We sell low-cost flying toys through toy shops and online, and customers now ask for a drone that fits in a bag.
Please design a foldable camera quadcopter for beginners.

1. Volume is 100,000 a year. This is a cheap product, and cost decides between solutions that otherwise work equally well.
2. It flies from our 2.4 GHz handset and sends 720p video to a phone over Wi-Fi.
3. Take-off mass is at most 170 g. It carries nothing but its camera.
4. It hovers for 0.14 h (about 8 minutes) on one charge, from a 3.7 V supply at about 18 W.
5. Full thrust is at least 1.5 times its weight, so that a beginner can catch a drop.
6. Open, it measures at most 360 mm either way over the turning propellers.
7. Folded, with the propellers left on, it goes into a box of 195 × 175 × 65 mm. Folding needs no tools.
8. Open arms stay put in flight. One foot alone can take a landing of five times the craft's weight.
9. The camera tilts by hand from level to at least 40° down, and stays where it is set. It never touches a flat floor.
10. The battery comes out without tools and can't be fitted upside down. It charges outside the craft, from a 5 V micro-USB lead.
11. One power button on top gives a click that can be felt. A 30 N push must not break anything.
12. Lights tell the pilot front from rear.
13. A customer can change a propeller with a small screwdriver.
14. It is used indoors and outdoors in calm, dry weather.

---

## What 18 W allows

At the 170 g limit each rotor carries 0.42 N in hover. The ideal power of a rotor is thrust × √(thrust / (2 × air density × disc area)), which settles the propeller size.

| Drive | Ideal power, four rotors | Efficiency needed at 18 W | Verdict |
|---|---|---|---|
| Motor straight on a 65 mm propeller | 12.1 W | 67 % | out of reach for small brushed motors |
| Geared 140 mm propeller | 5.6 W | 31 % | chosen |

The rotors stand 172 mm apart across and 183 mm along. With 140 mm propellers that makes 312 × 323 mm open, inside the 360 mm limit.

## Getting 312 mm into a 195 mm box

| Arms | Result |
|---|---|
| Fixed | too wide for the box |
| Folding down | the pod hangs 62 mm below the hinge; with the body above it, about 80 mm high against 65 |
| Folding level, toward the waist | about 175 × 156 × 57 mm; chosen |

The hinges stand at x ±47.7 and y ±63.5, and each rotor is 47.5 mm from its hinge. After a fold of 130° the two rotor axes on one side are 32.2 mm apart. The pods are 28.4 mm across, so 3.8 mm remains between them. The discs then overlap, so while folding the user keeps the two propellers of each side parallel, at about 34° to the body's length.

A vertical hinge has another benefit. Lift and landing loads go into the fork. Each rotor also turns the way its arm folds, so the reaction to its torque presses the arm open.

## Motor in the leg, rotor beside it

An 8.5 × 20 mm coreless motor stands upright in the landing leg. A 12-tooth pinion drives a 58-tooth gear of module 0.3, 10.5 mm away. The ratio is 4.83.

| Item | Needed | Given |
|---|---|---|
| Rotor torque, full throttle | about 6.5 mN·m, estimate | 1.5 × 4.83 × 0.9 = 6.5 mN·m |
| Short peak | acceleration | 3 × 4.83 × 0.9 = 13 mN·m |
| Rotor speed | about 6,400 rpm | 31,000 / 4.83 = 6,414 rpm |
| Tooth force at the peak | 13 / 8.7 = 1.5 N | about 9 MPa at the nylon pinion's root |
| Supply current at the peak | 4 × 4.7 = 19 A | plug and protection 25 A, cell 24 A |

The 1.5 mm shaft runs in two 1.5 × 4 × 2 ball bearings, 9.6 mm between centres. The gear sits between them, and its hub passes the lift to the upper one. Motor and lower bearing both sit in the arm, so one mould sets the gear centres there. The upper bearing sits in the pod's cap, which four crush ribs centre.

A moulded seat on the shaft drives the propeller through two flats. One screw holds the propeller, and a push-on cap hides the screw.

## A hinge that clicks but needs no lock

The arm's eye turns on a 5 mm post of the lower shell, between the two cheeks of a stub. One screw ties the upper cheek to the post, and a squeezed rubber ring takes up the play.

An acetal finger clicks into a notch of the eye. In the open notch it is still bent by at least 0.25 mm. With a rigid root that is about 9 N on a 60° slope, or some 95 mN·m against a bump that would fold the arm. The round nose can't reach the notch's floor, so the finger stays bent further than that, but the real root gives; the true figure must be measured, also after long storage, since bent acetal relaxes. The steep slope also presses the arm against its open stop.

For landing I take 5 × 170 g = 8.3 N at the leg, 37 mm from the hinge. The arm is a channel 14 wide and 8 high with 1 mm walls. Its second moment is about 170 mm⁴, so the free edges see 8.3 × 37 × 5.5 / 170 = 10 MPa, which is modest for ABS. Ribs tie the eye to the channel's walls. The eye and the 5 mm post carry the same 307 N·mm and aren't in that sum, so their stress must be worked out before release.

## Body, battery and camera

The battery slides in from the tail, under the bay's roof. Its 800 mAh cell sits behind the middle, and the camera and electronics balance it ahead. Bevels on the pack's foot clear two wedges on the sill, and an upside-down pack hits them. A sprung tongue with a 1 mm barb holds the pack. The charger and its micro-USB socket are inside the pack.

The camera's drum turns on two 3 mm pins with rubber rings for friction. It stops at 45°, where the lens ring is still 3.3 mm above the floor.

The button's flange meets the floor of its well 0.5 mm after the switch has closed. The click comes first, and the shell shares a hard push once the board has given that much.

## Materials and processes at 100,000 a year

| Pieces | Material | Process | What it asks of the shape |
|---|---|---|---|
| Shells, panel, button, fascia, chin, camera halves, bay roof, battery case, arms, covers, caps, lower pods | ABS | injection moulding | 0.9 to 1.1 mm walls in the main, about 1° draft |
| Lens ring, propeller caps | ABS | moulded, chrome plated | bores masked |
| Gear, detent, propeller seat | acetal | injection moulding | gear moulded onto its shaft |
| Propellers | PP | injection moulding | two hands |
| Headlight lenses, light domes | PS | injection moulding | parting line at the dome's rim |
| Rotor shaft | stainless steel 304 | headed, rolled, ground | knurls and grooves for gear and seat |
| Four kinds of circuit board | FR-4 | etched, placed, reflowed | keyed sockets on the main board |

Motors, pinions, bearings, cell, camera module, Wi-Fi board, connectors, switch, LEDs, rubber parts and screws are bought.

## Leads past a moving hinge

Each arm carries two motor leads and two light leads. They lie in the open channel, drop under the eye, follow the stub's floor and end in one keyed plug. They are laid in, not threaded. A ribbon joins the camera to the Wi-Fi board.

## Building and repairing it

The spindle is built first. The pod's cap slides over the geared shaft, because it can't pass the seat later. The seat is then pressed on with the shaft's end on an anvil, so no bearing takes the force. Motor, spindle with its cap, light board, leads, cover and leg then make up an arm.

The lower shell takes the chin with its camera, the Wi-Fi board, the bay roof, the main board and the arms. The nose fascia drops in and the upper shell closes everything, then come the button, panel and propellers. The battery goes in last. An arm comes out after the upper shell, its catch and one plug.

## Check against the brief

| Need | Verdict |
|---|---|
| 1 Cost | not costed; nearly all made pieces are moulded, but pieces, moulds and assembly must still be priced |
| 2 Handset and video | 720p module fitted; links to be tested |
| 3 Mass, 170 g | met: the pieces add up to about 149 g, which leaves 21 g for the chips and light leads; the design mass of 130 g isn't reached yet |
| 4 Hover, 0.14 h at 18 W | to be tested: 0.8 Ah × 85 % / 4.9 A = 0.14 h, just enough at 18 W; the draw at 149 g must be worked out, and if it is higher, the mass must fall, since need 5 leaves no grams for a bigger cell |
| 5 Thrust, 1.5 × weight | missed at 149 g: 4 × 53 g, an estimate, gives 1.4; at 130 g it is 1.6 |
| 6 Open size | met: 312 × 323 mm against 360 mm |
| 7 Folded size | met: about 175 × 156 × 57 mm in 195 × 175 × 65 mm, but only with the propellers set parallel at about 34° to the body |
| 8 Arms and landing | to be tested, above all the roof round the eye |
| 9 Camera | range and floor clearance met: 45° against 40°, and 3.3 mm; friction to be tested |
| 10 Battery | met: one sprung tongue frees it by hand, the wedges stop it upside down, and the pack has its own 5 V micro-USB socket |
| 11 Button | a 1.6 N tactile switch gives the click; its feel is to be tested, and the button at 30 N |
| 12 Lights | blue in front, green behind; to be tried in sunlight |
| 13 Propeller | met: pull the cap, undo one screw |
| 14 Dry use | dry air needs no seals; the motors' heat in their vented ABS legs has to be measured over a full flight |

The thin thrust margin is the main weakness, so every gram matters. Before release the pieces must lose at least 8 g between them, since 4 × 53 / 1.5 = 141 g is the most that meets need 5. That leaves nothing spare and the 53 g is an estimate, so full thrust must be measured on the lightened craft. Those 8 g are 11 % of the 73 g of ABS, whose walls are mostly 0.9 to 1.1 mm already, so it has to be worked out where they can go thinner without weakening the hinges and legs. The chips on the boards and the leads of the lights aren't in the 149 g, so their weight has to be saved as well. The force needed to fold the arms must be measured, since a stiff finger could make it high for a child. Only firmware stops a jammed motor; there is no separate stop circuit. A software fault could leave that motor overheating, so before release the main board must get a cut-off that works without firmware. What trips it has to be worked out and tried on a jammed motor, because current alone doesn't show every jam: at full throttle a jammed motor can draw up to 3.7 / 0.4 = 9 A, but at a quarter throttle only about 2.3 A, less than the 2.5 A of a free one at full throttle. The firmware misses such a jam too, even when it works, since it acts only above 4 A, which a jammed motor reaches at about 4 / 9.25 = 43 % throttle. The cut-off must catch the jams below that as well. The model has neither change yet: its pieces still add up to about 149 g, and its main board still lacks that cut-off.

design.py (build123d, millimetres) builds the pieces and their assembly, and ends with product, the parts list, where each made piece names the folder of its shop programs. Its other words: bodies: what moves as one, the first standing still; joins: how the copies of a body hold; joints: a tree, each at 0 in the pose drawn; after: joints that move first; holds_by: the pair that keeps a setting, or hand, or load; stops: copies that meet at the end of a range; couples: gears, screws, belts and cables; cables: drawn only; order: each copy with the way it comes from, and how far; show: about six seconds of the product at work; comes_out: pulls right out; bends: pressed aside as the other moves; limbs: a latch, tab or flap that bends as part of its piece; yearly: how many are made in a year; spec: the ratings, loads, sizes and flows of such a product; drives: what moves each axis; balances: it walks, flies, swims or balances. Part 1 of 2:

FILE: design.py
"""Folding camera quadcopter. Nose toward -y, feet on z = 0, arms open."""
import math
from functools import cache

from build123d import *


WALL, SKIN = 1.0, 0.9  # arms and fittings; shells and covers
DRAFT = 1.0  # walls
FINE_DRAFT = 0.8  # ribs, bosses and bores
PLAY, LEAD_IN = 0.1, 0.3

# Thread-forming screws: diameter, pilot, clearance hole, boss, head, head height, counterbore
BIG, BIG_PILOT, BIG_CLEAR, BIG_BOSS, BIG_HEAD, BIG_HEAD_H, BIG_SINK = 1.7, 1.35, 1.9, 3.6, 3.2, 1.4, 3.7
SMALL, SMALL_PILOT, SMALL_CLEAR, SMALL_BOSS, SMALL_HEAD, SMALL_HEAD_H, SMALL_SINK = 1.4, 1.1, 1.6, 3.2, 2.7, 1.15, 3.1

# O-rings, bore and cord, and the gaps that squeeze the thick and the thin ones
HINGE_RING, CAP_RING, CAMERA_RING = (5, 1.5), (4.5, 1), (3, 1)
THICK_RING_GAP, THIN_RING_GAP = 1.2, 0.8

# Body
SEAM, BELLY, BELLY_R, OVER_DECK = 28, 10, 3, 50
NOSE, TAIL, TAIL_BOW = -74, 69, 6
NOSE_LEAN, TAIL_LEAN, SIDE_LEAN = 2, 7, 3
BODY_ROWS = [  # y, half width at the seam, crease height, deck half width, deck height, crown, step under the deck, belly half width
    (-75, 19.3, 36.6, 14.6, 40.3, 0.05, 0.3, 15.5),
    (-54, 23.8, 36.6, 15.0, 44.1, 0.05, 0.3, 20.0),
    (-33, 26.2, 36.2, 14.8, 46.5, 0.05, 0.3, 22.0),
    (-12, 26.5, 35.5, 14.2, 47.6, 0.05, 0.3, 22.3),
    (9, 25.9, 34.8, 13.5, 47.3, 0.3, 0.3, 22.3),
    (30, 25.0, 34.2, 13.2, 45.8, 0.8, 0.4, 22.0),
    (51, 23.2, 33.5, 13.2, 43.6, 1.2, 1.0, 21.0),
    (72, 20.2, 32.3, 13.2, 39.6, 1.6, 2.4, 18.8),
]
THROAT_Y, THROAT_Z, JAW_Y, JAW_Z = -50, 21, -61.5, 24  # the belly steps up under the nose
LINE_Y, LINE_W, LINE_DEPTH, LINE_SWEEP = -3, 0.6, 0.1, 8  # styling line down each flank
TAIL_LINE = [(-18, 43), (0, 52), (18, 43)]  # seam over the back, from stub to stub
VENT_W, VENT_PITCH = 1.8, 3
VENTS = [(-42, 10, 10), (-12.5, 8, 10), (12, 27, 10), (43, 27, 10)]  # y, length, count

# Stubs and arm hinges, along the arm (x) and toward the waist (y) from the hinge's axis
HINGE_X, HINGE_Y, ARM_ANGLE, FOLD = 47.7, 63.5, 36, 130
STUB_R, STUB_LENGTH, STUB_TOP, STUB_BOTTOM, STUB_CROWN_R = 9.2, 33, 39, 22, 16
FORK_OUTER, FORK_INNER, FORK_GAP = -5, -21, 0.3
HINGE_POST, HINGE_BORE, HINGE_POCKET, HINGE_COLLAR, POST_TOP, HINGE_SEAT = 5, 5.25, 5.3, 7.4, 34, 35.3
FOLD_STOPS = {-1: 134.5, 1: 135.6}  # a little past the detent, the front and the rear pods meet the body

# Detent: it stands on the stub's screw post and on a peg, so it cannot turn either way
DETENT_PINS, DETENT_Z, DETENT_H, DETENT_DRAFT = [((-18.5, 0), 5.5), ((-13.5, -5.3), 3)], 25.2, 7.6, 0.5  # place and diameter of each
FINGER_ANGLE, FINGER_FACE, FINGER_L, FINGER_ROOT, FINGER_TIP = 225, 7.3, 12.5, 3.1, 1.4  # it lies along the folded arm, just clear of it
DETENT_ANGLE, DETENT_NOSE, DETENT_LIFT = 232.5, 0.6, 1.2
NOTCHES = [(DETENT_ANGLE - 1, 0.95, 60, 25), (DETENT_ANGLE - FOLD, 0.8, 35, 15)]  # open, folded: angle, depth, slopes met in folding and in unfolding
STUB_POST_TOP = DETENT_Z + DETENT_H + PLAY
STUB_SEAT = STUB_POST_TOP - WALL

# Arm and pod; places in the pod are measured outward from the rotor's axis
ARM_LENGTH, ARM_R, ARM_BOTTOM, ARM_TOP = 47.5, 7, 25, 33
POD_R, POD_TOP, POD_TAIL, POD_TAIL_R = 14.2, 37.5, -14.5, 5.5
DECK, POD_RIM = 29, 1.1  # underside of the gear room's floor, and its wall
EYE_RIBS = [(45, 1, 27), (100, 3.2, ARM_BOTTOM), (170, 1, ARM_BOTTOM), (234, 2.4, ARM_BOTTOM), (315, 1, ARM_BOTTOM)]  # angle, width, lower edge
COVER_START, COVER_SCREW, COVER_SEAT = 8, 21, 26.4
MOTOR_LEAD, LIGHT_LEAD, LANES = 0.8, 0.6, (4.7, 5.5)  # the leads lie two beside two along the arm's wall
CLAMP_AT, CLAMP_L = 13, 4  # a foam block presses them against it
POD_SCREWS = [(-4.5, 8.8), (-4.5, -8.8)]
POD_SPIGOT, POD_SEAT = 1.2, 22.9  # the arm's bosses enter the lower pod's as dowels
CAP_SCREWS = [(11.2, DECK), (-17, ARM_TOP - WALL)]  # place, height of the head's seat
CAP_TOP, CAP_TAIL_TOP, CAP_WALL, CAP_HUB, CAP_WINDOW, SPOKE_W = 41.3, 40.2, 1.1, 7.4, 9.6, 2
CAP_RIBS, CAP_RIB_D, CAP_RIB_L, CAP_CRUSH = (50, 120, 240, 310), 1.2, 1.8, 0.01  # crush ribs centre the cap, and so the upper bearing
GUARD_ANGLE, GUARD_Z = 38, (27.5, 32.5)  # grooves for the propeller guard's clip
LEG_TOP_R, LEG_FOOT_R, LEG_EDGE = 6.8, 6.5, 1.8
FOOT_D, FOOT_H = 6, 3  # keeps the tilted camera 3 mm off the ground
LEG_RIBS, LEG_GUIDE = (60, 125, 235, 300), 2.5  # they back the motor's can and reach so far up its side
LEG_VENTS, LEG_VENT_R, LEG_VENT_W = ((0, 64), (180, 54)), 4.2, 1.8  # middle and sweep of each slot
BOWL_ROWS = [  # height, centre, radius, more wall where it lies flat, swell of the light dome
    (ARM_BOTTOM, 0, POD_R, 0.05, 0), (22, -0.2, 13.5, 0.15, 0.2), (19, -1.0, 12.1, 0.35, 1.2), (16, -2.5, 10.4, 0.6, 2.2),
    (13, -4.9, 8.6, 0.85, 2.4), (10, -7.7, 6.7, 0.95, 1.6), (7, -10.3, 4.6, 0.8, 0.4)]
DOME_AT, DOME_A, DOME_B, DOME_PROUD, DOME_WALL = 5.4, 7, 6.4, 0.2, 0.9
DOME_STEP = (5, 17.5)  # inside the pod its wall ends early: inboard of this place, at this height
DOME_EARS, EAR_W = [(7, 7.8), (7, -7.8)], 2.6  # they lie between pins of the pod and of the arm, and carry no load
LAMP_AT, LAMP_L, LAMP_W, LAMP_T, LAMP_TOP, LAMP_PEGS, LAMP_PADS = 6, 6.6, 11, 0.8, 26.4, 4, (-1.9, 1.3)  # light board

# Drive
MODULE, PINION_TEETH, GEAR_TEETH, GEAR_ADDENDUM, BACKLASH = 0.3, 12, 58, 0.75, 0.08  # the gear's short tips clear the standard pinion's roots
MOTOR_D, MOTOR_L, MOTOR_SHAFT, MOTOR_OUT, SOCKET_L = 8.5, 20, 1.0, 5, 10
MOTOR_AT = -MODULE * (PINION_TEETH + GEAR_TEETH) / 2
PINION_Z, PINION_W, PINION_ROOM, GEAR_Z, GEAR_W, GEAR_HUB, ROTOR_PLAY = 30.5, 3.5, 5.1, 31.4, 2.2, 3.8, 0.25
GEAR_HOLES, GEAR_HOLE_D, GEAR_HOLE_R, GATE_D, GATE_R, GATE_DEPTH = 6, 3.4, 5.4, 1.6, 3.7, 0.2  # three gates lie in dimples of the web
BEARING_BORE, BEARING_D, BEARING_W, BEARING_Z = 1.5, 4, 2, (28.4, 38)  # size 681X
SHAFT_Z, SHAFT_L, SHAFT_NECK = 26.5, 18.7, 1.4  # over the neck's knurl, which must pass the upper bearing
GEAR_KNURL, SEAT_KNURL = (5, 9), (15, SHAFT_L)  # along the shaft
SHAFT_GROOVES, GROOVE_W = [(1.3, 9.5), (1.1, 16.6)], 0.6  # they anchor the gear and the seat: diameter, start
GEAR_FOOT = BEARING_Z[0] + BEARING_W

# Propeller
SEAT_Z, SEAT_D, SEAT_BORE, SPIGOT_D, SPIGOT_FLATS, SPIGOT_H = 41.7, 7, 1.3, 4.4, 3.5, 5  # two flats carry the torque
HUB_Z, HUB_D, HUB_H, SPINNER_H = 45, 8.2, 6, 5.5
NIPPLE_D, NIPPLE_H = 4.6, 1.6  # carries the ring that grips the cap
PROP_R, BLADE_Z, BLADE_EDGE = 70, 3.1, 0.7
BLADE_ROWS = [(1, 33, 1.7, 4.4, 4.8), (11, 23.5, 1.3, 7.3, 8.3), (21, 18, 1.15, 8.0, 10.3), (31, 15, 1.05, 7.9, 10.0), (41, 13, 1.0, 7.3, 8.9), (51, 11.3, 0.95, 6.7, 7.8), (61, 10, 0.9, 6.1, 6.7), (71, 9, 0.85, 5.5, 5.6)]  # radius, pitch angle, thickness, reach ahead and behind
BLADE_OUTLINE = [(2, 3.2), (16, 7.5), (PROP_R - 0.6, 5.1), (PROP_R, -5.2), (21, -9.6), (2, -3.4)]
CAMBER = 0.035

# Top panel and button
PANEL_OUTLINE = [(13.4, -73.2), (13.7, -54), (13.2, -35), (12.1, -15), (10.4, 3), (7.4, 16), (0, 23)]
WINDOW_X, WINDOWS = 9.5, [(-56, 28, 36.5), (-9, 30, 40)]  # y, length, height of the hooks' catch
HOOK_W, HOOK_T, BARB, BARB_RAMP = 5, 0.95, 0.4, 25  # the ramp draws the panel down
BUTTON_Y, BUTTON_D, BUTTON_TOP, BUTTON_SLOPE, BUTTON_TRAVEL = -33, 11.6, 48, 4.5, 0.25
FLANGE_D, FLANGE_Z, BUTTON_PLAY, OVERTRAVEL, WELL_D = 13.4, 43.5, 0.5, 0.5, 14.2
WELL_FLOOR = FLANGE_Z - BUTTON_TRAVEL - OVERTRAVEL  # takes a hard push after the switch has closed and the board has given a little
STEM_RIBS = [(0, 5.4, 1.1), (0.6, 1.1, 4)]  # y, width, length; the cross goes through the floor one way only

# Nose and camera
FASCIA = [(16, 25.8), (17.3, 27), (17.3, 35.2), (13, 38.5)]  # half outline
FASCIA_FACE, FASCIA_FLANGE, FASCIA_LIP, FASCIA_RIBS = 0.8, -1.45, 0.7, 6
BEAK_BASE, BEAK_TIP, BEAK_OUT = (20.4, 11.8, 32.2), (17, 8.4, 31.4), 5.6  # width, height, middle
LIGHT_X, LIGHT_Z, LIGHT_D, LIGHT_STEM, LED_D = 13.8, 30.8, 6.6, 4.8, 3
CHIN_X, CHIN_BOTTOM, CHIN_SLOT, CHIN_WALL, CHIN_SCREW = 15.5, 9.5, 7.1, 1.1, (12.9, -52.9)
PIVOT_Y, PIVOT_Z, PIVOT_D, PIVOT_END, TILT = -57, 14, 3, 8.8, 45  # the camera tilts by hand
CAMERA_R, CAMERA_HALF, BARREL_D, BARREL_OUT, LENS_D, GLASS_T, RING_D, RING_BEVEL = 5.5, 6.45, 10, 7.4, 7, 0.8, 14, 1
SENSOR_W, SENSOR_Z, CAMERA_DOWELS, CAMERA_DOWEL = 7.5, (-1, 1.8), (5.1, 3.1), 1.1  # the module's square body; the halves' dowels
RIBBON_W, RIBBON_UP = 6, 2.6
BRIDGE_Y, BRIDGE_T, BRIDGE_TOP, LUG_R = -50.65, 1.15, 15, 6.4  # the camera's lug stops on the chin's bridge

# Battery and boards
PACK_X, PACK_FRONT, PACK_REAR, PACK_BOTTOM, PACK_H, PACK_WALL, PACK_BEVEL = 16.7, -3, 75, 11.9, 11.4, 1, 2.4
PACK_RIM = PACK_BOTTOM + PACK_H - SKIN
BAY_PLAY, HEADROOM, RAIL_H, RAIL_END = 0.3, 0.15, 2.5, 63.5
SILL_FRONT, SILL_TOP, RUNNER_X = 59, PACK_BOTTOM - PLAY, 12
CELL, CELL_Y, CELL_BOARD, CELL_TAPE = (30, 38, 8), 35, (24, 4, 6.4), (24, 30, 0.8)  # size 803040
LATCH_ROOT, LATCH_TIP, LATCH_W, LATCH_T, LATCH_CATCH, LATCH_BARB, LATCH_LIFT = 51, 72.5, 16, 1.4, 64, 1, 6.5
CHARGER_W, CHARGER_L, CHARGER_T, CHARGER_Z, USB_X = 30, 13, 0.8, 15.9, 9.5
CHARGER_Y = PACK_FRONT + PACK_WALL + 0.3 + CHARGER_L / 2
CHARGER_HOLES, CHARGE_LIGHT, CHARGE_LIGHT_D = [(12, 4.3), (-12, 4.3)], (-2.6, 4), 2  # on the charge board
PACK_SCREWS, PACK_SEAT = [(x, at) for x, y in CHARGER_HOLES for at in (CHARGER_Y + y, 66)], CHARGER_Z - WALL
PLUG_W, PLUG_H, BLADE_PITCH, SOCKET_DEPTH, PLUG_LEGS = 8, 4.2, 4, 6, -5
PLUG_Z = CHARGER_Z + CHARGER_T
ROOF_Z, ROOF_X, ROOF_FRONT, BAY_RIBS, BULKHEAD_Y = PACK_BOTTOM + PACK_H + HEADROOM, 18.6, -9, (6, 28, 50), -5.5
BOARD_W, BOARD_L, BOARD_T, BOARD_Y, BOARD_Z = 36, 56, 0.8, -19, 27.6
BOARD_SCREWS = [(s * x, y) for x, y in ((7.6, BUTTON_Y), (11, BULKHEAD_Y)) for s in (1, -1)]  # the front two stand beside the switch and take its push
SWITCH_W, SWITCH_BODY, SWITCH_H, SWITCH_BUTTON = 6, 3.5, 7, 3.5
WIFI, WIFI_Y, WIFI_TAPE, WIFI_TAPE_Y = (30, 20, 0.8), -20.5, (24, 12, 1), -24

# Keyed sockets of the main board, as poles and pitch, and their places
ARM_PLUG, HEADLIGHT_PLUG, WIFI_PLUG = (4, 2), (4, 1.25), (3, 1.25)
SOCKET_SIZES = {2: (3.9, 4.5, 6, 8), 1.25: (3, 3.2, 4.2, 5.5)}  # PH and PicoBlade patterns: length beyond the end pins, width, height, height with the plug
SOCKET_WALL, SOCKET_FLOOR = 0.5, 1.5
ARM_SOCKETS = [(15, -33, 90), (-15, -33, 90), (10.5, 6, 0), (-10.5, 6, 180)]  # x, y, turn
HEADLIGHT_SOCKET, WIFI_SOCKET = (0, -44.6, 0), (15.7, -14, 90)
BATTERY_PADS = [(s * BLADE_PITCH / 2, BULKHEAD_Y + PLUG_LEGS) for s in (1, -1)]
ANTENNA_PAD, ANTENNA_L = (-16.2, -24.4), 31
CELL_PADS, THERMISTOR_PAD = [(6, 4.2), (-6, 4.2)], (-8.7, 4.6)  # on the charge board

BASE = (Align.CENTER, Align.CENTER, Align.MIN)
CUT = Mode.SUBTRACT
CORNERS = {"front left": (1, -1), "front right": (-1, -1), "rear left": (1, 1), "rear right": (-1, 1)}
BLADE_ANGLE = {1: 52, -1: 123}  # by the rotor's hand: 1 turns anticlockwise from above
PARK_ANGLE = 34  # of the folded propellers to the body's length
HANDS = [-sx * sy for sx, sy in CORNERS.values()]
HINGES = [Location((sx * HINGE_X, sy * HINGE_Y, 0), (0, 0, sy * (90 - sx * (90 - ARM_ANGLE)))) for sx, sy in CORNERS.values()]
PODS = [hinge * Pos(ARM_LENGTH, 0, 0) for hinge in HINGES]
ROTORS = [Location(pod.position, (0, 0, BLADE_ANGLE[hand])) for pod, hand in zip(PODS, HANDS)]
NOSE_FRAME = Location((0, NOSE, 0), (90, 0, 0))
CAMERA_FRAME = Location((0, PIVOT_Y, PIVOT_Z), (90, 0, 0))


def rise(angle):
    return math.tan(math.radians(angle))


def polar(radius, angle):
    return radius * math.cos(math.radians(angle)), radius * math.sin(math.radians(angle))


def cone(d, start, other, end, mode=Mode.ADD):
    """A cone at the current locations, d across at its start and other at its end."""
    radii = (d / 2, other / 2)
    with Locations((0, 0, min(start, end))):
        Cone(*(radii if end > start else radii[::-1]), abs(end - start), align=BASE, mode=mode)


def post(d, root, tip, mode=Mode.ADD):
    """A drafted boss or bore at the current locations, d across at its tip and wider toward its root."""
    cone(d + 2 * abs(tip - root) * rise(FINE_DRAFT), root, d, tip, mode)


def dowel(d, root, tip):
    """A drafted pin at the current locations, with a lead-in at its tip."""
    shoulder = tip - math.copysign(LEAD_IN, tip - root)
    post(d, root, shoulder)
    cone(d, shoulder, d - 2 * LEAD_IN, tip)


def lead_in(d, face, way):
    """The mouth of a bore at the current locations, which goes up (1) or down (-1) from a face."""
    cone(d + 2 * LEAD_IN, face, d - 2 * PLAY, face + way * (LEAD_IN + PLAY), CUT)


def pin(d, start, end, mode=Mode.ADD):
    """A straight pin or hole at the current locations."""
    with Locations((0, 0, min(start, end))):
        Cylinder(d / 2, abs(end - start), align=BASE, mode=mode)


def pilot(d, mouth, floor):
    """A drafted hole for a thread-forming screw at the current locations, d across 2.5 under its mouth."""
    post(d - 2 * (abs(floor - mouth) - 2.5) * rise(FINE_DRAFT), mouth, floor, CUT)


def rib(x, y, root, tip, mode=Mode.ADD):
    """A drafted rib or slot at the current locations, x by y at its tip and thicker toward its root."""
    more = 2 * abs(tip - root) * rise(FINE_DRAFT)
    ends = [Wire.make_rect(x + m, y + m, Plane.XY.offset(z)) for z, m in ((root, more), (tip, 0))]
    add(Solid.make_loft(ends, ruled=True), mode=mode)


def bar(start, end, width):
    """A round-ended bar between two points of the current sketch."""
    SlotCenterPoint([(a + b) / 2 for a, b in zip(start, end)], end, width)


def at_hinges(x, y=0):
    """One place in each of the four stubs."""
    return Locations(*[hinge * Pos(x, hand * y, 0) for hinge, hand in zip(HINGES, HANDS)])


# ---------------------------------------------------------------- skin of the body


@cache
def body_plan(inset, side):
    """Nose and tail walls of the shell above (1) or below (-1) the seam."""
    with BuildPart() as plan:
        for away in (-2, 24):
            nose, tail = NOSE + inset + away * rise(NOSE_LEAN), TAIL - inset - away * rise(TAIL_LEAN)
            with BuildSketch(Plane.XY.offset(SEAM + side * away)):
                with BuildLine():
                    Polyline((30, tail - TAIL_BOW), (30, nose), (-30, nose), (-30, tail - TAIL_BOW))
                    ThreePointArc((-30, tail - TAIL_BOW), (0, tail), (30, tail - TAIL_BOW))
                make_face()
        loft(ruled=True)
    return plan.part


@cache
def upper_body(inset=0.0):
    """The fuselage above the seam, less inset all round; a room reaches past the seam."""
    with BuildPart() as body:
        for y, half, crease, deck, high, crown, step, _ in BODY_ROWS:
            foot = SEAM - (inset > 0)
            side = [(half - inset - (z - SEAM) * rise(SIDE_LEAN), z) for z in (foot, crease - 0.45 * inset)]
            edge = (deck - (0.6 + 0.15 * step) * inset, high - 1.02 * inset)
            shoulder = (edge[0] + 0.3 * step, edge[1] - step)
            with BuildSketch(Plane.XZ.offset(-y)):
                with BuildLine():
                    Line(*side)
                    SagittaArc(side[1], shoulder, -0.05 * math.dist(side[1], shoulder))
                    Line(shoulder, edge)
                    mirror(about=Plane.YZ)
                    SagittaArc(edge, (-edge[0], edge[1]), -crown)
                    Line((-side[0][0], foot), side[0])
                make_face()
        loft()
        add(body_plan(inset, 1), mode=Mode.INTERSECT)
    return body.part


@cache
def lower_body(inset=0.0):
    """The fuselage below the seam, less inset all round; a room reaches past the seam."""
    with BuildPart() as body:
        for y, half, *_, belly in BODY_ROWS:
            lean = (half - belly) / (SEAM - BELLY)
            side = [(half - inset * math.hypot(1, lean) + (z - SEAM) * lean, z) for z in (BELLY + inset, SEAM + (inset > 0))]
            with BuildSketch(Plane.XZ.offset(-y)) as section:
                Polygon(*side, *[(-x, z) for x, z in side[::-1]], align=None)
                fillet(section.vertices().group_by(Axis.Y)[0], BELLY_R - inset)
        loft()
        add(body_plan(inset, -1), mode=Mode.INTERSECT)
        with BuildSketch(Plane.YZ):
            throat = THROAT_Y + inset
            Polygon((NOSE - 4, 0), (throat + THROAT_Z * rise(DRAFT), 0), (throat, THROAT_Z + inset), (JAW_Y, THROAT_Z + inset),
                    (NOSE - 4, JAW_Z + 1 + 1.03 * inset), align=None)
        extrude(amount=40, both=True, mode=CUT)
    return body.part


@cache
def stub(inset, side):
    """The upper (1) or lower (-1) half of a shoulder stub."""
    past = inset > 0
    with BuildPart() as shoulder:
        with BuildSketch(Plane.XY.offset(SEAM - side * past)):
            with Locations((-STUB_LENGTH / 2, 0)):
                SlotCenterToCenter(STUB_LENGTH, 2 * (STUB_R - inset + past * rise(DRAFT)))
        if side < 0:
            extrude(amount=STUB_BOTTOM + inset - SEAM - past, taper=DRAFT)
            fillet(shoulder.faces().sort_by(Axis.Z)[0].edges(), 1.6 - inset)
        else:
            extrude(amount=STUB_TOP - SEAM + 2, taper=DRAFT)
            crown = STUB_CROWN_R - inset
            with BuildSketch(Plane.XY.offset(STUB_TOP - STUB_CROWN_R)):
                with Locations((-STUB_LENGTH / 2 - 3, 0)):
                    SlotCenterToCenter(STUB_LENGTH + 10, 2 * crown)
                split(bisect_by=Plane.XZ)
            revolve(axis=Axis((0, 0, STUB_TOP - STUB_CROWN_R), (1, 0, 0)), revolution_arc=-180, mode=Mode.INTERSECT)
    return shoulder.part


@cache
def shell_skin(inset, side):
    """Fuselage and four stubs of one shell as a solid."""
    with BuildPart() as skin:
        add(upper_body(inset) if side > 0 else lower_body(inset))
        with at_hinges(0):
            add(stub(inset, side))
    return skin.part


@cache
def forks(side):
    """The room that the four arms swing in, cut from the upper (1) or lower (-1) shell."""
    cheek = ARM_TOP + FORK_GAP if side > 0 else ARM_BOTTOM - FORK_GAP
    reach = STUB_R + 3
    with BuildPart() as room:
        for hinge, hand in zip(HINGES, HANDS):
            with BuildSketch(Plane(hinge).offset(cheek)):
                corners = [(FORK_OUTER, -reach), (reach, -reach), (reach, reach), (FORK_INNER, reach), (FORK_INNER, 0), (FORK_OUTER, 0)]
                Polygon(*[(x, hand * y) for x, y in corners[::hand]], align=None)
            extrude(amount=SEAM - side - cheek, taper=-FINE_DRAFT)
    return room.part


def fascia_outline(grow):
    with BuildSketch() as outline:
        Polygon(*FASCIA, *[(-x, z) for x, z in FASCIA[::-1]], align=None)
        offset(amount=grow, kind=Kind.INTERSECTION)
    return outline.sketch


@cache
def nose_window():
    with BuildPart() as window:
        with BuildSketch(Plane(NOSE_FRAME).offset(2)):
            edge = [(x + PLAY + (FASCIA[2][1] - SEAM) * rise(FINE_DRAFT) * (z < SEAM), z + math.copysign(PLAY, z - SEAM)) for x, z in FASCIA]
            Polygon(*edge, *[(-x, z) for x, z in edge[::-1]], align=None)
        extrude(amount=FASCIA_FLANGE - 2)
    return window.part


@cache
def bay_mouth():
    with BuildPart() as mouth:
        with Locations((0, TAIL, 0)):
            rib(2 * (PACK_X + BAY_PLAY - 0.15), 14, SEAM + 1, SILL_TOP)
    return mouth.part


def styling_line(side):
    with BuildPart() as line:
        with BuildSketch(Plane.YZ):
            end = (LINE_Y, BODY_ROWS[4][4] - 1) if side > 0 else (LINE_Y - LINE_SWEEP, BELLY + BELLY_R + 1)
            ends = [(LINE_Y, SEAM - 0.1 * side), end][::side]
            Polygon(*[(y + LINE_W / 2, z) for y, z in ends], *[(y - LINE_W / 2, z) for y, z in ends[::-1]], align=None)
        extrude(amount=30, both=True)
        add(upper_body(LINE_DEPTH) if side > 0 else lower_body(LINE_DEPTH), mode=CUT)
    return line.part


def tail_line():
    with BuildPart() as line:
        with BuildSketch(Plane.XY.offset(STUB_TOP + PLAY)):
            with BuildLine(mode=Mode.PRIVATE) as way:
                ThreePointArc(*TAIL_LINE)
            SlotArc(way.wire(), LINE_W)
        extrude(amount=OVER_DECK - STUB_TOP, dir=(0, 0, 1))
        add(upper_body(LINE_DEPTH), mode=CUT)
    return line.part


# ---------------------------------------------------------------- body pieces


@cache
def make_upper_shell():
    with BuildPart() as fittings:  # all that hangs from the roof
        with at_hinges(0):
            post(HINGE_COLLAR, STUB_TOP - 0.8, ARM_TOP)  # the hinge ring presses the arm against it
        with at_hinges(*DETENT_PINS[0][0]):
            post(BIG_BOSS + 0.2, STUB_TOP - 0.6, STUB_POST_TOP)
            rib(DETENT_PINS[0][1] + 2, SKIN, STUB_TOP - 0.6, STUB_POST_TOP)  # keeps the detent down
        with BuildPart() as trimmed:
            for y, _, catch in WINDOWS:
                with Locations(*[(s * (WINDOW_X + WALL / 2), y, 0) for s in (1, -1)]):
                    rib(WALL, HOOK_W + 2, OVER_DECK, catch)
            with Locations((0, BUTTON_Y, 0)):
                post(WELL_D + 2 * WALL, OVER_DECK, WELL_FLOOR - WALL)
            with Locations(*[(s * FASCIA_RIBS, NOSE - FASCIA_FLANGE + WALL + PLAY + 1.5, 0) for s in (1, -1)]):
                rib(WALL, 3, OVER_DECK, FASCIA[3][1] - 1)
            add(upper_body(WALL / 2), mode=Mode.INTERSECT)
    with BuildPart() as shell:
        add(shell_skin(0, 1))
        add(shell_skin(SKIN, 1), mode=CUT)
        add([forks(1), nose_window(), styling_line(1), tail_line()], mode=CUT)
        add(fittings.part)
        for y, length, _ in WINDOWS:
            with BuildSketch(Plane.XY.offset(STUB_TOP)):
                with Locations((0, y)):
                    RectangleRounded(2 * WINDOW_X - 0.4, length, 3)
            extrude(amount=12, mode=CUT)
        with Locations((0, BUTTON_Y, 0)):
            post(WELL_D, OVER_DECK, WELL_FLOOR, CUT)
            for y, width, length in STEM_RIBS:
                with Locations((0, y, WELL_FLOOR)):
                    Box(width + 0.8, length + 0.8, 3 * WALL, mode=CUT)
        with at_hinges(0):
            post(BIG_SINK, STUB_TOP + 1, HINGE_SEAT, CUT)
            pin(BIG_CLEAR, ARM_TOP, STUB_TOP, CUT)
            pin(HINGE_POCKET, ARM_TOP, POST_TOP, CUT)
            lead_in(HINGE_POCKET, ARM_TOP, 1)
        with at_hinges(*DETENT_PINS[0][0]):
            pilot(BIG_PILOT, STUB_POST_TOP, STUB_TOP - WALL)
    return shell.part


@cache
def make_lower_shell():
    floor, stub_floor, (screw, peg) = BELLY + WALL / 2, STUB_BOTTOM + WALL / 2, (at for at, _ in DETENT_PINS)
    with BuildPart() as ribs:  # ribs that carry the bay's roof and back its rails, and stops behind the fascia
        for y in BAY_RIBS:
            with Locations(*[(s * (PACK_X + BAY_PLAY + SKIN + PLAY + 6), y, 0) for s in (1, -1)]):
                rib(12, SKIN, BELLY, ROOF_Z)
        with Locations((0, TAIL, 0)):  # the battery slides over a sill, which stiffens the tail, and on two runners
            rib(2 * ROOF_X + 2, 2 * (TAIL - SILL_FRONT), BELLY, SILL_TOP)
        with Locations(*[(s * RUNNER_X, (PACK_FRONT + SILL_FRONT + 1) / 2, 0) for s in (1, -1)]):
            rib(WALL, SILL_FRONT + 1 - PACK_FRONT, BELLY, SILL_TOP)
        with BuildSketch(Plane.XZ.offset(-SILL_FRONT - 1)):  # wedges on the sill refuse a pack that is upside down
            toe, side = PACK_X - PACK_BEVEL + 2 * PLAY, PACK_X + BAY_PLAY + 0.2
            Polygon((toe, SILL_TOP), (side + 0.6, SILL_TOP), (side + 0.6, SILL_TOP + side - toe), (side, SILL_TOP + side - toe), align=None)
            mirror(about=Plane.YZ)
        extrude(amount=TAIL - SILL_FRONT, dir=(0, 1, 0))
        with Locations(*[(s * FASCIA_RIBS, NOSE - FASCIA_FLANGE + WALL + PLAY + 1.5, 0) for s in (1, -1)]):
            rib(WALL, 3, THROAT_Z, FASCIA[0][1] + 1)
        add(lower_body(WALL / 2), mode=Mode.INTERSECT)
    with BuildPart() as tabs:  # locate the upper shell
        for y in BAY_RIBS[:2]:
            with Locations(*[(s * (ROOF_X + 3 + 3), y, 0) for s in (1, -1)]):
                rib(6, SKIN - 0.15, ROOF_Z, SEAM + 1.5)
        with BuildPart(mode=Mode.INTERSECT):
            add(lower_body(WALL / 2))
            split(bisect_by=Plane.XY.offset(SEAM), keep=Keep.BOTTOM)
            add(upper_body(SKIN + PLAY))
    with BuildPart() as shell:
        add(shell_skin(0, -1))
        add(shell_skin(SKIN, -1), mode=CUT)
        add([forks(-1), nose_window(), bay_mouth(), styling_line(-1)], mode=CUT)
        add([ribs.part, tabs.part])
        # hinge posts, and the screw posts and pegs that carry the detents, tied by low ribs
        with at_hinges(0):
            post(HINGE_COLLAR + 0.6, stub_floor, ARM_BOTTOM - THICK_RING_GAP)
            dowel(HINGE_POST - 0.1, stub_floor, POST_TOP)
            pilot(BIG_PILOT, POST_TOP, SEAM + 0.5)
            post(HINGE_POST - 2.2 * WALL, STUB_BOTTOM, SEAM + 0.5 - WALL, CUT)
        ties = [(screw[0] - 3.5, 0), screw, peg, (peg[0], 0.9 - STUB_R)]
        for hinge, hand in zip(HINGES, HANDS):
            with BuildSketch(Plane(hinge).offset(stub_floor)):
                for start, end in zip(ties, ties[1:]):
                    bar((start[0], hand * start[1]), (end[0], hand * end[1]), WALL)
            extrude(amount=DETENT_Z - stub_floor)
        for at, d in DETENT_PINS:
            with at_hinges(*at):
                dowel(d, stub_floor, STUB_POST_TOP)
        with at_hinges(*screw):
            post(BIG_SINK, STUB_BOTTOM, STUB_SEAT, CUT)
            pin(BIG_CLEAR, STUB_SEAT, STUB_POST_TOP, CUT)
        # bulkhead that holds the battery plug, and the board's bosses
        with Locations((0, BULKHEAD_Y, 0)):
            rib(2 * BOARD_SCREWS[2][0], WALL, floor, ROOF_Z)
            rib(PLUG_W + 2 * PLAY, 4, SEAM, PLUG_Z, CUT)
        for (x, y), top in zip(BOARD_SCREWS, (BOARD_Z, BOARD_Z, ROOF_Z, ROOF_Z)):
            with Locations((x, y, 0)):
                post(BIG_BOSS, floor, top)
                pilot(BIG_PILOT, top, top - 6)
        # fingers that close the camera's seats, the chin's screw holes and the ribbon's window
        with Locations(*[(s * (CHIN_SLOT + 0.65), PIVOT_Y, 0) for s in (1, -1)]):
            rib(0.9, PIVOT_D - 0.1, THROAT_Z + WALL / 2, PIVOT_Z + PIVOT_D / 2 + 0.15)
        with Locations(*[(s * CHIN_SCREW[0], CHIN_SCREW[1], 0) for s in (1, -1)]):
            pin(BIG_CLEAR, THROAT_Z, SEAM, CUT)
        with Locations((0, THROAT_Y - 4.3, THROAT_Z)):
            Box(RIBBON_W + 1, 8, 4, mode=CUT)
        # vents and the latch's window
        with BuildSketch(Plane.XY.offset(BELLY - 1)):
            for y, length, count in VENTS:
                with Locations((0, y)):
                    with GridLocations(VENT_PITCH, 1, count, 1):
                        SlotOverall(length, VENT_W, rotation=90)
            with Locations((0, LATCH_CATCH + PLAY)):
                Rectangle(LATCH_W - 2, 3.5, align=(Align.CENTER, Align.MAX))
        extrude(amount=PACK_BOTTOM - BELLY + 1, mode=CUT)
    return shell.part


@cache
def make_top_panel():
    with BuildPart() as hooks:
        for y, _, catch in WINDOWS:
            face = WINDOW_X - 0.3
            with Locations(*[(s * (face - HOOK_T / 2), y, 0) for s in (1, -1)]):
                rib(HOOK_T - 0.1, HOOK_W, OVER_DECK, catch - 1.8)
            with BuildSketch(Plane.XZ.offset(-y)):
                tip, root = WINDOW_X + BARB, face - 0.3
                ramp = [(x, catch - 0.02 + (WINDOW_X - x) * rise(BARB_RAMP)) for x in (tip, root)]
                Polygon((root, catch - 1.8), (face - 0.05, catch - 1.8), (tip, catch - 0.55), *ramp, align=None)
                mirror(about=Plane.YZ)
            extrude(amount=HOOK_W / 2 - 0.3, both=True)
        with Locations((0, BUTTON_Y, 0)):  # collar that locates the panel and shuts the button in
            post(WELL_D - 0.2, OVER_DECK, FLANGE_Z + WALL + BUTTON_PLAY)
        add(Pos(0, 0, WALL / 2) * upper_body(), mode=Mode.INTERSECT)
    with BuildPart() as panel:
        with BuildSketch(Plane.XY.offset(STUB_TOP)):
            with BuildLine():
                Spline(*PANEL_OUTLINE, tangents=((0.03, 1), (-1, 0)))
                mirror(about=Plane.YZ)
                Line(PANEL_OUTLINE[0], (-PANEL_OUTLINE[0][0], PANEL_OUTLINE[0][1]))
            make_face()
        extrude(amount=12, dir=(0, 0, 1))
        add(Pos(0, 0, WALL) * upper_body(), mode=Mode.INTERSECT)
        add(upper_body(), mode=CUT)
        add(hooks.part)
        with Locations((0, BUTTON_Y, 0)):
            pin(BUTTON_D + 0.4, FLANGE_Z, OVER_DECK, CUT)
    return panel.part


@cache
def make_button():
    switch_top = BOARD_Z + BOARD_T + SWITCH_H
    face = Plane.XY.offset(BUTTON_TOP).rotated((BUTTON_SLOPE, 0, 0))
    with BuildPart() as button:
        post(BUTTON_D - 0.1, FLANGE_Z + WALL, BUTTON_TOP + 1)
        split(bisect_by=face, keep=Keep.BOTTOM)
        chamfer(button.faces().sort_by(Axis.Z)[-1].edges(), 0.3)
        pin(FLANGE_D, FLANGE_Z, FLANGE_Z + WALL)
        post(BUTTON_D - 2.1 * WALL, FLANGE_Z, BUTTON_TOP - 1.4, CUT)
        for y, width, length in STEM_RIBS:
            with Locations((0, y, 0)):
                rib(width, length, BUTTON_TOP - 1.4, switch_top)
    return button.part


@cache
def make_fascia():
    back = FASCIA_FLANGE - WALL
    with BuildPart() as fascia:
        extrude(Pos(0, 0, FASCIA_FLANGE) * fascia_outline(0), FASCIA_FACE - FASCIA_FLANGE, taper=DRAFT)
        extrude(Pos(0, 0, back) * fascia_outline(FASCIA_LIP), WALL)
        for inset, mode in ((0, Mode.ADD), (WALL, CUT)):
            for (width, height, middle), z in ((BEAK_BASE, FASCIA_FACE - inset), (BEAK_TIP, BEAK_OUT - inset)):
                with BuildSketch(Plane.XY.offset(z)):
                    with Locations((0, middle)):
                        Rectangle(width - 1.6 * inset, height - 1.8 * inset)
            loft(mode=mode)
        extrude(Pos(0, 0, back) * fascia_outline(-WALL), FASCIA_FACE - WALL - back, taper=DRAFT, mode=CUT)
        with Locations(*[(s * LIGHT_X, LIGHT_Z, 0) for s in (1, -1)]):
            pin(LIGHT_STEM + 2 * WALL, back, FASCIA_FACE)
            pin(LIGHT_STEM + 0.12, back, FASCIA_FACE, CUT)
    return fascia.part


@cache
def make_headlight_lens():
    back = FASCIA_FLANGE - WALL - FASCIA_FACE
    with BuildPart() as lens:
        Sphere(LIGHT_D / 2, arc_size1=0, align=BASE)
        pin(LIGHT_STEM, back, 0)
        chamfer(lens.edges().group_by(Axis.Z)[0], 0.2)
        pin(LED_D + 0.12, back, 2, CUT)
    return lens.part


@cache
def make_chin():
    back = THROAT_Y - 0.3
    middle, length = (JAW_Y + back) / 2, back - JAW_Y
    cheeks = [(s * (CHIN_X + CHIN_SLOT) / 2, middle) for s in (1, -1)]
    with BuildPart() as chin:
        with BuildSketch(Plane.XY.offset(THROAT_Z)):
            with Locations(*cheeks):
                RectangleRounded(CHIN_X - CHIN_SLOT, length, 1.5)
        extrude(amount=CHIN_BOTTOM - THROAT_Z, taper=DRAFT)
        chamfer(chin.edges().group_by(Axis.Z)[0], 0.6)
        with Locations((0, BRIDGE_Y, 0)):  # bridge between the cheeks
            rib(2 * CHIN_SLOT + 3.4, BRIDGE_T, BRIDGE_TOP, CHIN_BOTTOM + 0.8)
        with BuildSketch(Plane.XY.offset(THROAT_Z)):
            with Locations(*cheeks):
                RectangleRounded(CHIN_X - CHIN_SLOT - 2 * CHIN_WALL, length - 2 * CHIN_WALL, 0.5)
        extrude(amount=CHIN_BOTTOM + CHIN_WALL - THROAT_Z, taper=DRAFT, mode=CUT)
        with Locations(*[(s * CHIN_SCREW[0], CHIN_SCREW[1], 0) for s in (1, -1)]):
            rib(BIG_BOSS, BIG_BOSS, CHIN_BOTTOM + CHIN_WALL - 0.2, THROAT_Z)
            pilot(BIG_PILOT, THROAT_Z, CHIN_BOTTOM + 2)
        with BuildSketch(Plane.YZ):  # seats of the camera's pins, open upward
            with Locations((PIVOT_Y, PIVOT_Z)):
                Circle(PIVOT_D / 2 + PLAY)
                Trapezoid(PIVOT_D + 0.45, THROAT_Z - PIVOT_Z, 89, rotation=180, align=(Align.CENTER, Align.MAX))
        extrude(amount=PIVOT_END + 0.2, both=True, mode=CUT)
    return chin.part


def camera_half():
    """Half of the camera's drum with half of each pivot pin; the lens looks along z."""
    with BuildPart() as half:
        with BuildSketch():
            Polygon((0, 0), (PIVOT_END, 0), (PIVOT_END, PIVOT_D / 2 - 0.3), (PIVOT_END - 0.3, PIVOT_D / 2), (CAMERA_HALF, PIVOT_D / 2),
                    (CAMERA_HALF, PIVOT_D / 2 + 1), (CAMERA_HALF - 0.2, CAMERA_R), (0, CAMERA_R), align=None)
            mirror(about=Plane.YZ)
        revolve(axis=Axis.X, revolution_arc=180)
    return half.part


@cache
def make_camera_front():
    """A square pocket sets the module's horizon, and the pocket's floor its depth."""
    pocket = SENSOR_W + 0.05
    with BuildPart() as front:
        add(camera_half())
        post(BARREL_D - 0.1, 1.9, BARREL_OUT)
        Box(pocket, pocket, SENSOR_Z[1], align=BASE, mode=CUT)
        with BuildSketch():
            Rectangle(pocket + 2 * LEAD_IN, pocket + 2 * LEAD_IN)
        extrude(amount=LEAD_IN, taper=45, mode=CUT)
        post(LENS_D + 0.12, 0, BARREL_OUT, CUT)
        with Locations(*[(s * CAMERA_DOWELS[0], CAMERA_DOWELS[1], 0) for s in (1, -1)]):
            pin(CAMERA_DOWEL + 0.05, 0, 2, CUT)
    return front.part


@cache
def make_camera_back():
    behind, under = polar(LUG_R, TILT + math.degrees(math.acos((BRIDGE_Y - BRIDGE_T / 2 - 0.03 - PIVOT_Y) / LUG_R)))
    dowels = [(s * CAMERA_DOWELS[0], -CAMERA_DOWELS[1], 0) for s in (1, -1)]
    with BuildPart() as room:
        with BuildSketch():
            Polygon((0, 0), (CAMERA_HALF - WALL, 0), (CAMERA_HALF - WALL - 0.2, CAMERA_R - WALL), (0, CAMERA_R - WALL), align=None)
            mirror(about=Plane.YZ)
        revolve(axis=Axis.X, revolution_arc=180)
        with Locations(*dowels):
            post(CAMERA_DOWEL + 0.8, CAMERA_R, 0, CUT)
    with BuildPart() as back:
        add(camera_half())
        add(room.part, mode=CUT)
        with Locations(*dowels):
            dowel(CAMERA_DOWEL - 0.04, 0, -1.6)
        with Locations((0, under - 0.7, 0)):
            rib(4, 1.4, 0, behind)
        with Locations((0, -RIBBON_UP, 0)):
            rib(RIBBON_W + 0.4, 1.2, 0, CAMERA_R + 1, CUT)
    return back.part


@cache
def make_lens_ring():
    start, lip = CAMERA_R + 0.05, BARREL_OUT + GLASS_T
    with BuildPart() as ring:
        post(RING_D - 0.1, start, lip + 0.9)
        chamfer(ring.edges().group_by(Axis.Z)[-1], RING_BEVEL)
        pin(BARREL_D + 0.12, start, lip, CUT)
        with Locations((0, 0, lip)):
            Cone(BARREL_D / 2 - 0.6, BARREL_D / 2, 0.9, align=BASE, mode=CUT)
    return ring.part


@cache
def make_bay_roof():
    guide = PACK_X + BAY_PLAY
    with BuildPart() as roof:
        with BuildSketch(Plane.XY.offset(ROOF_Z)):
            with Locations((0, ROOF_FRONT)):
                RectangleRounded(2 * ROOF_X, RAIL_END + 0.8 - ROOF_FRONT, 1, align=(Align.CENTER, Align.MIN))
                Rectangle(2 * PACK_X, TAIL + 2 - ROOF_FRONT, align=(Align.CENTER, Align.MIN))
                RectangleRounded(PLUG_W + 4, 2 * (PACK_FRONT + SOCKET_DEPTH - ROOF_FRONT), 1, mode=CUT)  # lets the plug down
            with Locations((0, 34)):
                with GridLocations(1, 19.5, 1, 3):
                    RectangleRounded(2 * PACK_X - 3, 17, 3, mode=CUT)
        extrude(amount=SKIN)
        with BuildSketch(Plane.XY.offset(ROOF_Z)):  # two rails guide the pack from the mouth to the plug
            Polygon((guide, PACK_FRONT), (guide + SKIN, PACK_FRONT), (guide + SKIN, RAIL_END), (guide + 0.4, RAIL_END), (guide, RAIL_END - 2), align=None)
            mirror(about=Plane.YZ)
        extrude(amount=RAIL_H, dir=(0, 0, -1))
        with BuildPart():  # lip that closes the tail above the battery
            with Locations((0, TAIL, ROOF_Z)):
                Box(2 * PACK_X, 10, SEAM - ROOF_Z, align=BASE)
            add(body_plan(WALL + PLAY, -1), mode=CUT)
        add(body_plan(0, -1), mode=Mode.INTERSECT)
        split(bisect_by=Plane.XY.offset(ROOF_Z).shift_origin((0, TAIL - 1.7, ROOF_Z)).rotated((30, 0, 0)))  # lead-in
        with Locations(*[(x, y, 0) for x, y in BOARD_SCREWS[2:]]):
            post(BIG_BOSS + 0.4, ROOF_Z + SKIN, BOARD_Z)
            pin(BIG_CLEAR, ROOF_Z, BOARD_Z, CUT)
    return roof.part


# ---------------------------------------------------------------- battery


def pack_outline(inset):
    with BuildSketch() as outline:
        with Locations((0, (PACK_FRONT + PACK_REAR) / 2)):
            Rectangle(2 * (PACK_X - inset), PACK_REAR - PACK_FRONT - 2 * inset)
        fillet(outline.vertices().group_by(Axis.Y)[-1], 6 - inset)
        fillet(outline.vertices().group_by(Axis.Y)[0], 3 - inset)
    return outline.sketch


@cache
def pack_body(inset):
    """The pack up to its rim. The bevels round its foot lead it over the sill, and let it in one way up only."""
    bevels = [((s * (PACK_X - PACK_BEVEL), 0), (-s, 0)) for s in (1, -1)] + [((0, PACK_FRONT + PACK_BEVEL), (0, 1))]
    with BuildPart() as body:
        extrude(Pos(0, 0, PACK_RIM) * pack_outline(inset), PACK_BOTTOM + inset - PACK_RIM, taper=FINE_DRAFT)
        for toe, inward in bevels:
            split(bisect_by=Plane((*toe, PACK_BOTTOM), z_dir=(*inward, 1)).offset(inset))
    return body.part


@cache
def make_battery_tub():
    floor = PACK_BOTTOM + PACK_WALL
    with BuildPart() as fittings:
        with Locations(*[(s * (PACK_X - 2), CHARGER_Y - 3, 0) for s in (1, -1)]):  # ledges under the charge board
            rib(3, WALL, floor, CHARGER_Z)
        with Locations(*[(s * (PACK_X - 2.3), CHARGER_Y + CHARGER_L / 2 + PLAY + WALL / 2, 0) for s in (1, -1)]):  # stops that take the plugs' push
            rib(4, WALL, floor, PLUG_Z)
        for x, y in PACK_SCREWS:
            with Locations((x, y, 0)):
                post(SMALL_SINK + 2 * SKIN, floor, CHARGER_Z)
        add(pack_body(WALL / 2), mode=Mode.INTERSECT)
    with BuildPart() as tub:
        add(pack_body(0))
        add(pack_body(PACK_WALL), mode=CUT)
        add(fittings.part)
        with Locations(*[(x, y, 0) for x, y in PACK_SCREWS]):
            pin(SMALL_SINK, PACK_BOTTOM, PACK_SEAT, CUT)
            pin(SMALL_CLEAR, PACK_SEAT, CHARGER_Z, CUT)
        with Locations((0, PACK_FRONT, 0)):
            rib(PLUG_W + 0.2, 3, PACK_RIM + 1, PLUG_Z, CUT)
        with Locations((USB_X, PACK_FRONT, 0)):  # mouth of the micro-USB B socket
            rib(8.2, 3, PACK_RIM + 1, PLUG_Z - 0.3, CUT)
        with BuildSketch(Plane.XY.offset(PACK_BOTTOM)):  # the latch's tongue, thicker than the floor, and the slot round it
            with Locations((0, LATCH_TIP)):
                Rectangle(LATCH_W, LATCH_TIP - LATCH_ROOT + 1.5, align=(Align.CENTER, Align.MAX))
        extrude(amount=LATCH_T)
        with BuildSketch(Plane.XY.offset(PACK_BOTTOM)):
            with Locations((0, LATCH_ROOT)):
                Rectangle(LATCH_W + 2, LATCH_TIP + 1 - LATCH_ROOT, align=(Align.CENTER, Align.MIN))
                Rectangle(LATCH_W, LATCH_TIP - LATCH_ROOT, align=(Align.CENTER, Align.MIN), mode=CUT)
        extrude(amount=PACK_WALL + PLAY, mode=CUT)
        with BuildSketch(Plane.YZ):  # barb with its lead-in, and thumb pad
            barb = SILL_TOP - LATCH_BARB
            Polygon((LATCH_CATCH - 3, PACK_BOTTOM), (LATCH_CATCH - 0.6, barb), (LATCH_CATCH, barb), (LATCH_CATCH, PACK_BOTTOM), align=None)
            with Locations((LATCH_TIP, PACK_BOTTOM)):
                Rectangle(3, 1.2, align=Align.MAX)
        extrude(amount=LATCH_W / 2 - 1.3, both=True)
    return tub.part


@cache
def make_battery_lid():
    with BuildPart() as lid:
        extrude(Pos(0, 0, PACK_RIM) * pack_outline(0), SKIN)
        chamfer(lid.edges().group_by(Axis.Z)[-1], 0.4)
        with BuildSketch(Plane.XY.offset(PACK_RIM)):  # lip that locates it in the tub
            add(pack_outline(PACK_WALL + PLAY))
            with Locations((0, PACK_SCREWS[1][1] + 2.5)):
                Rectangle(2 * PACK_X, PACK_REAR, align=(Align.CENTER, Align.MIN), mode=Mode.INTERSECT)
            add(offset(pack_outline(PACK_WALL + PLAY), -SKIN, mode=Mode.PRIVATE), mode=CUT)
        extrude(amount=-1.2)
        for x, y in PACK_SCREWS:  # the front bosses hold the charge board down
            foot = PLUG_Z if y < CELL_Y else CHARGER_Z
            with Locations((x, y, 0)):
                post(SMALL_BOSS, PACK_RIM, foot)
                pilot(SMALL_PILOT, foot, PACK_RIM)
        with Locations((USB_X, PACK_FRONT + WALL / 2 + 0.05, 0)):  # tabs that close the notches over the sockets
            rib(7.9, 0.9, PACK_RIM, PLUG_Z + 3.1)
        with Locations((0, PACK_FRONT + WALL / 2 + 0.05, 0)):
            rib(PLUG_W - 0.1, 0.9, PACK_RIM, PLUG_Z + PLUG_H + 0.15)
        with Locations((CHARGE_LIGHT[0], CHARGER_Y + CHARGE_LIGHT[1], 0)):  # shows the charge lights
            pin(CHARGE_LIGHT_D, PACK_RIM, PACK_RIM + SKIN, CUT)
        with Locations((0, LATCH_TIP - 2, 0)):  # stops the tongue before it is overbent
            rib(LATCH_W / 2, SKIN, PACK_RIM, PACK_BOTTOM + LATCH_T + (LATCH_TIP - 1.5 - LATCH_ROOT) * rise(LATCH_LIFT) + 0.02)
        with Locations(*[(0, PACK_REAR - 1.6 - 1.8 * k, PACK_RIM + SKIN) for k in range(3)]):  # grip
            Box(16, 0.9, 0.5, align=BASE)
    return lid.part


# ---------------------------------------------------------------- arm and pod


def teardrop(inset):
    """The pod seen from above, about the rotor's axis."""
    big, small = POD_R - inset, POD_TAIL_R - inset
    angle = 90 + math.degrees(math.asin((POD_TAIL_R - POD_R) / POD_TAIL))
    (a, b), (c, d) = polar(big, angle), polar(small, angle)
    with BuildSketch() as outline:
        with BuildLine():
            ThreePointArc((a, -b), (big, 0), (a, b))
            Line((a, b), (POD_TAIL + c, d))
            ThreePointArc((POD_TAIL + c, d), (POD_TAIL - small, 0), (POD_TAIL + c, -d))
            Line((POD_TAIL + c, -d), (a, -b))
        make_face()
    return outline.sketch


@cache
def beam(inset):
    """The arm from its eye to the pod; its channel is open below."""
    past = inset > 0
    with BuildPart() as channel:
        with BuildSketch(Plane.XY.offset(ARM_BOTTOM - past)):
            with BuildLine():
                side, end = ARM_R - inset + past * rise(DRAFT), ARM_LENGTH + MOTOR_AT
                Polyline((0, -side), (end, -side), (end, side), (0, side))
                ThreePointArc((0, side), (-side, 0), (0, -side))
            make_face()
        extrude(amount=ARM_TOP - inset - ARM_BOTTOM + past, dir=(0, 0, 1), taper=DRAFT)
        if not past:
            chamfer(channel.faces().sort_by(Axis.Z)[-1].edges(), 0.7)
    return channel.part

@cache
def make_arm_a():
    pod, roof = Pos(ARM_LENGTH, 0, 0), ARM_TOP - WALL
    with BuildPart() as room:  # under the beam's roof and the deck
        add(beam(WALL))
        with Locations(pod):
            pin(2 * POD_R, DECK, POD_TOP, CUT)
        extrude(pod * Pos(0, 0, ARM_BOTTOM - 1) * teardrop(WALL - rise(DRAFT)), DECK - ARM_BOTTOM + 1, dir=(0, 0, 1), taper=DRAFT)
        for angle, width, edge in EYE_RIBS:  # tie the eye to the walls; the two wide ones back the notches
            with Locations(Rot(0, 0, angle) * Pos(ARM_R, 0, 0)):
                rib(ARM_R + 1, width, ARM_TOP, edge, CUT)
    with BuildPart() as socket:  # slit toward the beam, for the leads
        with Locations(pod * Pos(MOTOR_AT, 0, 0)):
            post(MOTOR_D + 0.65 + 2 * WALL, DECK, DECK - SOCKET_L)
            post(MOTOR_D + 0.4, DECK - SOCKET_L, DECK, CUT)
            with PolarLocations(MOTOR_D / 2 + 0.25, 4, -114, 304):  # four ribs grip the can and leave a cooling gap
                rib(0.8, WALL, DECK, DECK - SOCKET_L)
            pin(MOTOR_D - 0.1, DECK - SOCKET_L, DECK, CUT)
            with Locations((0, 0, DECK - SOCKET_L)):
                Cone(MOTOR_D / 2 + 0.25, MOTOR_D / 2 - 0.1, 0.6, align=BASE, mode=CUT)
            with Locations((-5.5, 0, 0)):
                rib(5.4, 12, DECK - SOCKET_L, DECK, CUT)
    with BuildPart() as arm:
        add(beam(0))
        with BuildSketch(Plane.XY.offset(ARM_BOTTOM)):  # shoulder: the open stop, which reaches round the detent's tip
            outer, inner = 0.1 - STUB_R, 1.25 - STUB_R
            Polygon((FORK_OUTER, outer), (0, outer), (STUB_R, 0.5 - ARM_R), (STUB_R, 2 - ARM_R), (-1.5, 2 - ARM_R), (-1.5, inner), (FORK_OUTER, inner), align=None)
        extrude(amount=ARM_TOP - ARM_BOTTOM, taper=FINE_DRAFT)
        extrude(pod * Pos(0, 0, ARM_BOTTOM) * teardrop(0), POD_TOP - ARM_BOTTOM, dir=(0, 0, 1), taper=FINE_DRAFT)
        add(room.part, mode=CUT)
        # gear room, and the pocket for the cap's tail
        extrude(pod * Pos(0, 0, POD_TOP) * teardrop(POD_RIM), ARM_TOP - POD_TOP, dir=(0, 0, 1), taper=FINE_DRAFT, mode=CUT)
        with Locations(pod):
            post(2 * (POD_R - POD_RIM - 0.15), ARM_TOP, DECK + WALL, CUT)
        add(socket.part)
        # eye
        post(HINGE_BORE + 0.15 + 2 * WALL, roof, ARM_BOTTOM)
        post(HINGE_BORE - 0.1, ARM_BOTTOM, ARM_TOP, CUT)
        lead_in(HINGE_BORE + 0.1, ARM_BOTTOM, 1)
        for angle, depth, folding, unfolding in NOTCHES:
            with BuildSketch(Plane.XY.offset(ARM_BOTTOM).rotated((0, 0, angle))):
                Polygon((ARM_R - depth, 0), (ARM_R, -depth / rise(folding)), (ARM_R + PLAY, 0), (ARM_R, depth / rise(unfolding)), align=None)
            extrude(amount=ARM_TOP - ARM_BOTTOM, taper=-DRAFT, mode=CUT)
        with Locations((COVER_SCREW, 0, 0)):
            post(SMALL_BOSS, roof, COVER_SEAT + WALL)
            pilot(SMALL_PILOT, COVER_SEAT + WALL, roof)
        with Locations(pod):
            pin(BEARING_D + 2 * WALL, BEARING_Z[0] - WALL, GEAR_FOOT)
            pin(BEARING_D - 0.04, BEARING_Z[0], GEAR_FOOT, CUT)
            lead_in(BEARING_D, GEAR_FOOT, -1)
            pin(BEARING_D - 0.8, SHAFT_Z, DECK, CUT)
            with Locations((MOTOR_AT, 0, 0)):
                post(PINION_ROOM, ARM_TOP + PLAY, DECK, CUT)
            with Locations(*[(x, y, 0) for x, y in POD_SCREWS]):
                dowel(SMALL_BOSS, DECK, ARM_BOTTOM - POD_SPIGOT)
                pilot(SMALL_PILOT, ARM_BOTTOM - POD_SPIGOT, DECK + WALL)
            with Locations(*[(x, y, 0) for x, y in DOME_EARS]):
                post(EAR_W - 1, DECK, ARM_BOTTOM + PLAY / 2)
            for x, seat in CAP_SCREWS:
                with Locations((x, 0, 0)):
                    pin(SMALL_CLEAR, seat, seat + WALL + PLAY, CUT)
            with Locations(*[(LAMP_AT, s * LAMP_PEGS, 0) for s in (1, -1)]):
                pin(2.2, LAMP_TOP, DECK)
                pin(1.1, LAMP_TOP - LAMP_T - 0.4, LAMP_TOP)
            with PolarLocations(8.5, 2, -82, 4 * 82):  # cooling holes
                pin(5, DECK - 1, DECK + 2, CUT)
            with PolarLocations(POD_R - (GUARD_Z[1] - ARM_BOTTOM) * rise(FINE_DRAFT) - LINE_DEPTH + 1, 2, -GUARD_ANGLE, 4 * GUARD_ANGLE):
                rib(2, LINE_W, GUARD_Z[1], GUARD_Z[0], CUT)
    return arm.part


@cache
def make_arm_b():
    with BuildPart() as arm:
        add(mirror(make_arm_a(), Plane.XZ, mode=Mode.PRIVATE))
    return arm.part


@cache
def make_arm_cover():
    leg = ARM_LENGTH + MOTOR_AT
    with BuildPart() as cover:
        with BuildSketch(Plane.XY.offset(ARM_BOTTOM)):
            with Locations((COVER_START, 0)):
                Rectangle(leg - 3.8 - COVER_START, 2 * (ARM_R - WALL - PLAY), align=(Align.MIN, Align.CENTER))
            with Locations((leg, 0)):
                Circle(LEG_TOP_R - 0.3, mode=CUT)
        extrude(amount=WALL)
        with Locations((COVER_SCREW, 0, 0)):
            pin(SMALL_SINK + 2 * WALL, ARM_BOTTOM, COVER_SEAT + WALL)
            pin(SMALL_SINK, ARM_BOTTOM, COVER_SEAT, CUT)
            pin(SMALL_CLEAR, ARM_BOTTOM, ARM_TOP, CUT)
    return cover.part


@cache
def make_pod_cap():
    lip = POD_RIM + PLAY
    with BuildPart() as cap:
        with BuildSketch(Plane.XY.offset(POD_TOP)):  # ring over the gear
            Circle(POD_R - WALL)
        extrude(amount=CAP_TOP - POD_TOP, taper=6)
        fillet(cap.edges().group_by(Axis.Z)[-1], 0.8)
        extrude(Pos(0, 0, POD_TOP) * teardrop(lip), CAP_TAIL_TOP - POD_TOP, dir=(0, 0, 1), taper=12)
        extrude(Pos(0, 0, POD_TOP) * teardrop(0.15), CAP_WALL, dir=(0, 0, 1), taper=6)
        extrude(Pos(0, 0, POD_TOP - 1) * teardrop(lip), 1, dir=(0, 0, 1))
        extrude(Pos(0, 0, POD_TOP - 1) * teardrop(lip + WALL), CAP_TAIL_TOP - CAP_WALL - POD_TOP + 1, dir=(0, 0, 1), taper=12, mode=CUT)
        post(2 * CAP_WINDOW + 4.1, POD_TOP - 1, CAP_TOP - CAP_WALL, CUT)
        with BuildSketch(Plane.XY.offset(POD_TOP)):  # three windows between the spokes
            Circle(CAP_WINDOW)
            Circle(CAP_HUB / 2, mode=CUT)
            with PolarLocations(CAP_WINDOW / 2 + 1, 3, 180):
                Rectangle(CAP_WINDOW, SPOKE_W, mode=CUT)
        extrude(amount=5, mode=CUT)
        pin(CAP_HUB - 1, BEARING_Z[1], CAP_TOP)
        with PolarLocations(CAP_WINDOW / 2 + 2.3, 3, 180):
            rib(CAP_WINDOW - 1.2, WALL, CAP_TOP - WALL / 2, BEARING_Z[1] + 0.5)
        pin(BEARING_D - 0.04, BEARING_Z[1], BEARING_Z[1] + BEARING_W, CUT)
        lead_in(BEARING_D, BEARING_Z[1], 1)
        pin(BEARING_D - 0.8, POD_TOP, CAP_TOP, CUT)
        with Locations(*[(*polar(POD_R - lip + PLAY + CAP_CRUSH - CAP_RIB_D / 2, angle), 0) for angle in CAP_RIBS]):
            dowel(CAP_RIB_D, POD_TOP, POD_TOP - CAP_RIB_L)
        for (x, _), (foot, top) in zip(CAP_SCREWS, ((DECK + WALL, CAP_TOP), (ARM_TOP, CAP_TAIL_TOP))):
            with Locations((x, 0, 0)):
                post(SMALL_BOSS - 0.1, top - WALL + 0.05, foot)
                pilot(SMALL_PILOT, foot, foot + 5.5)
    return cap.part
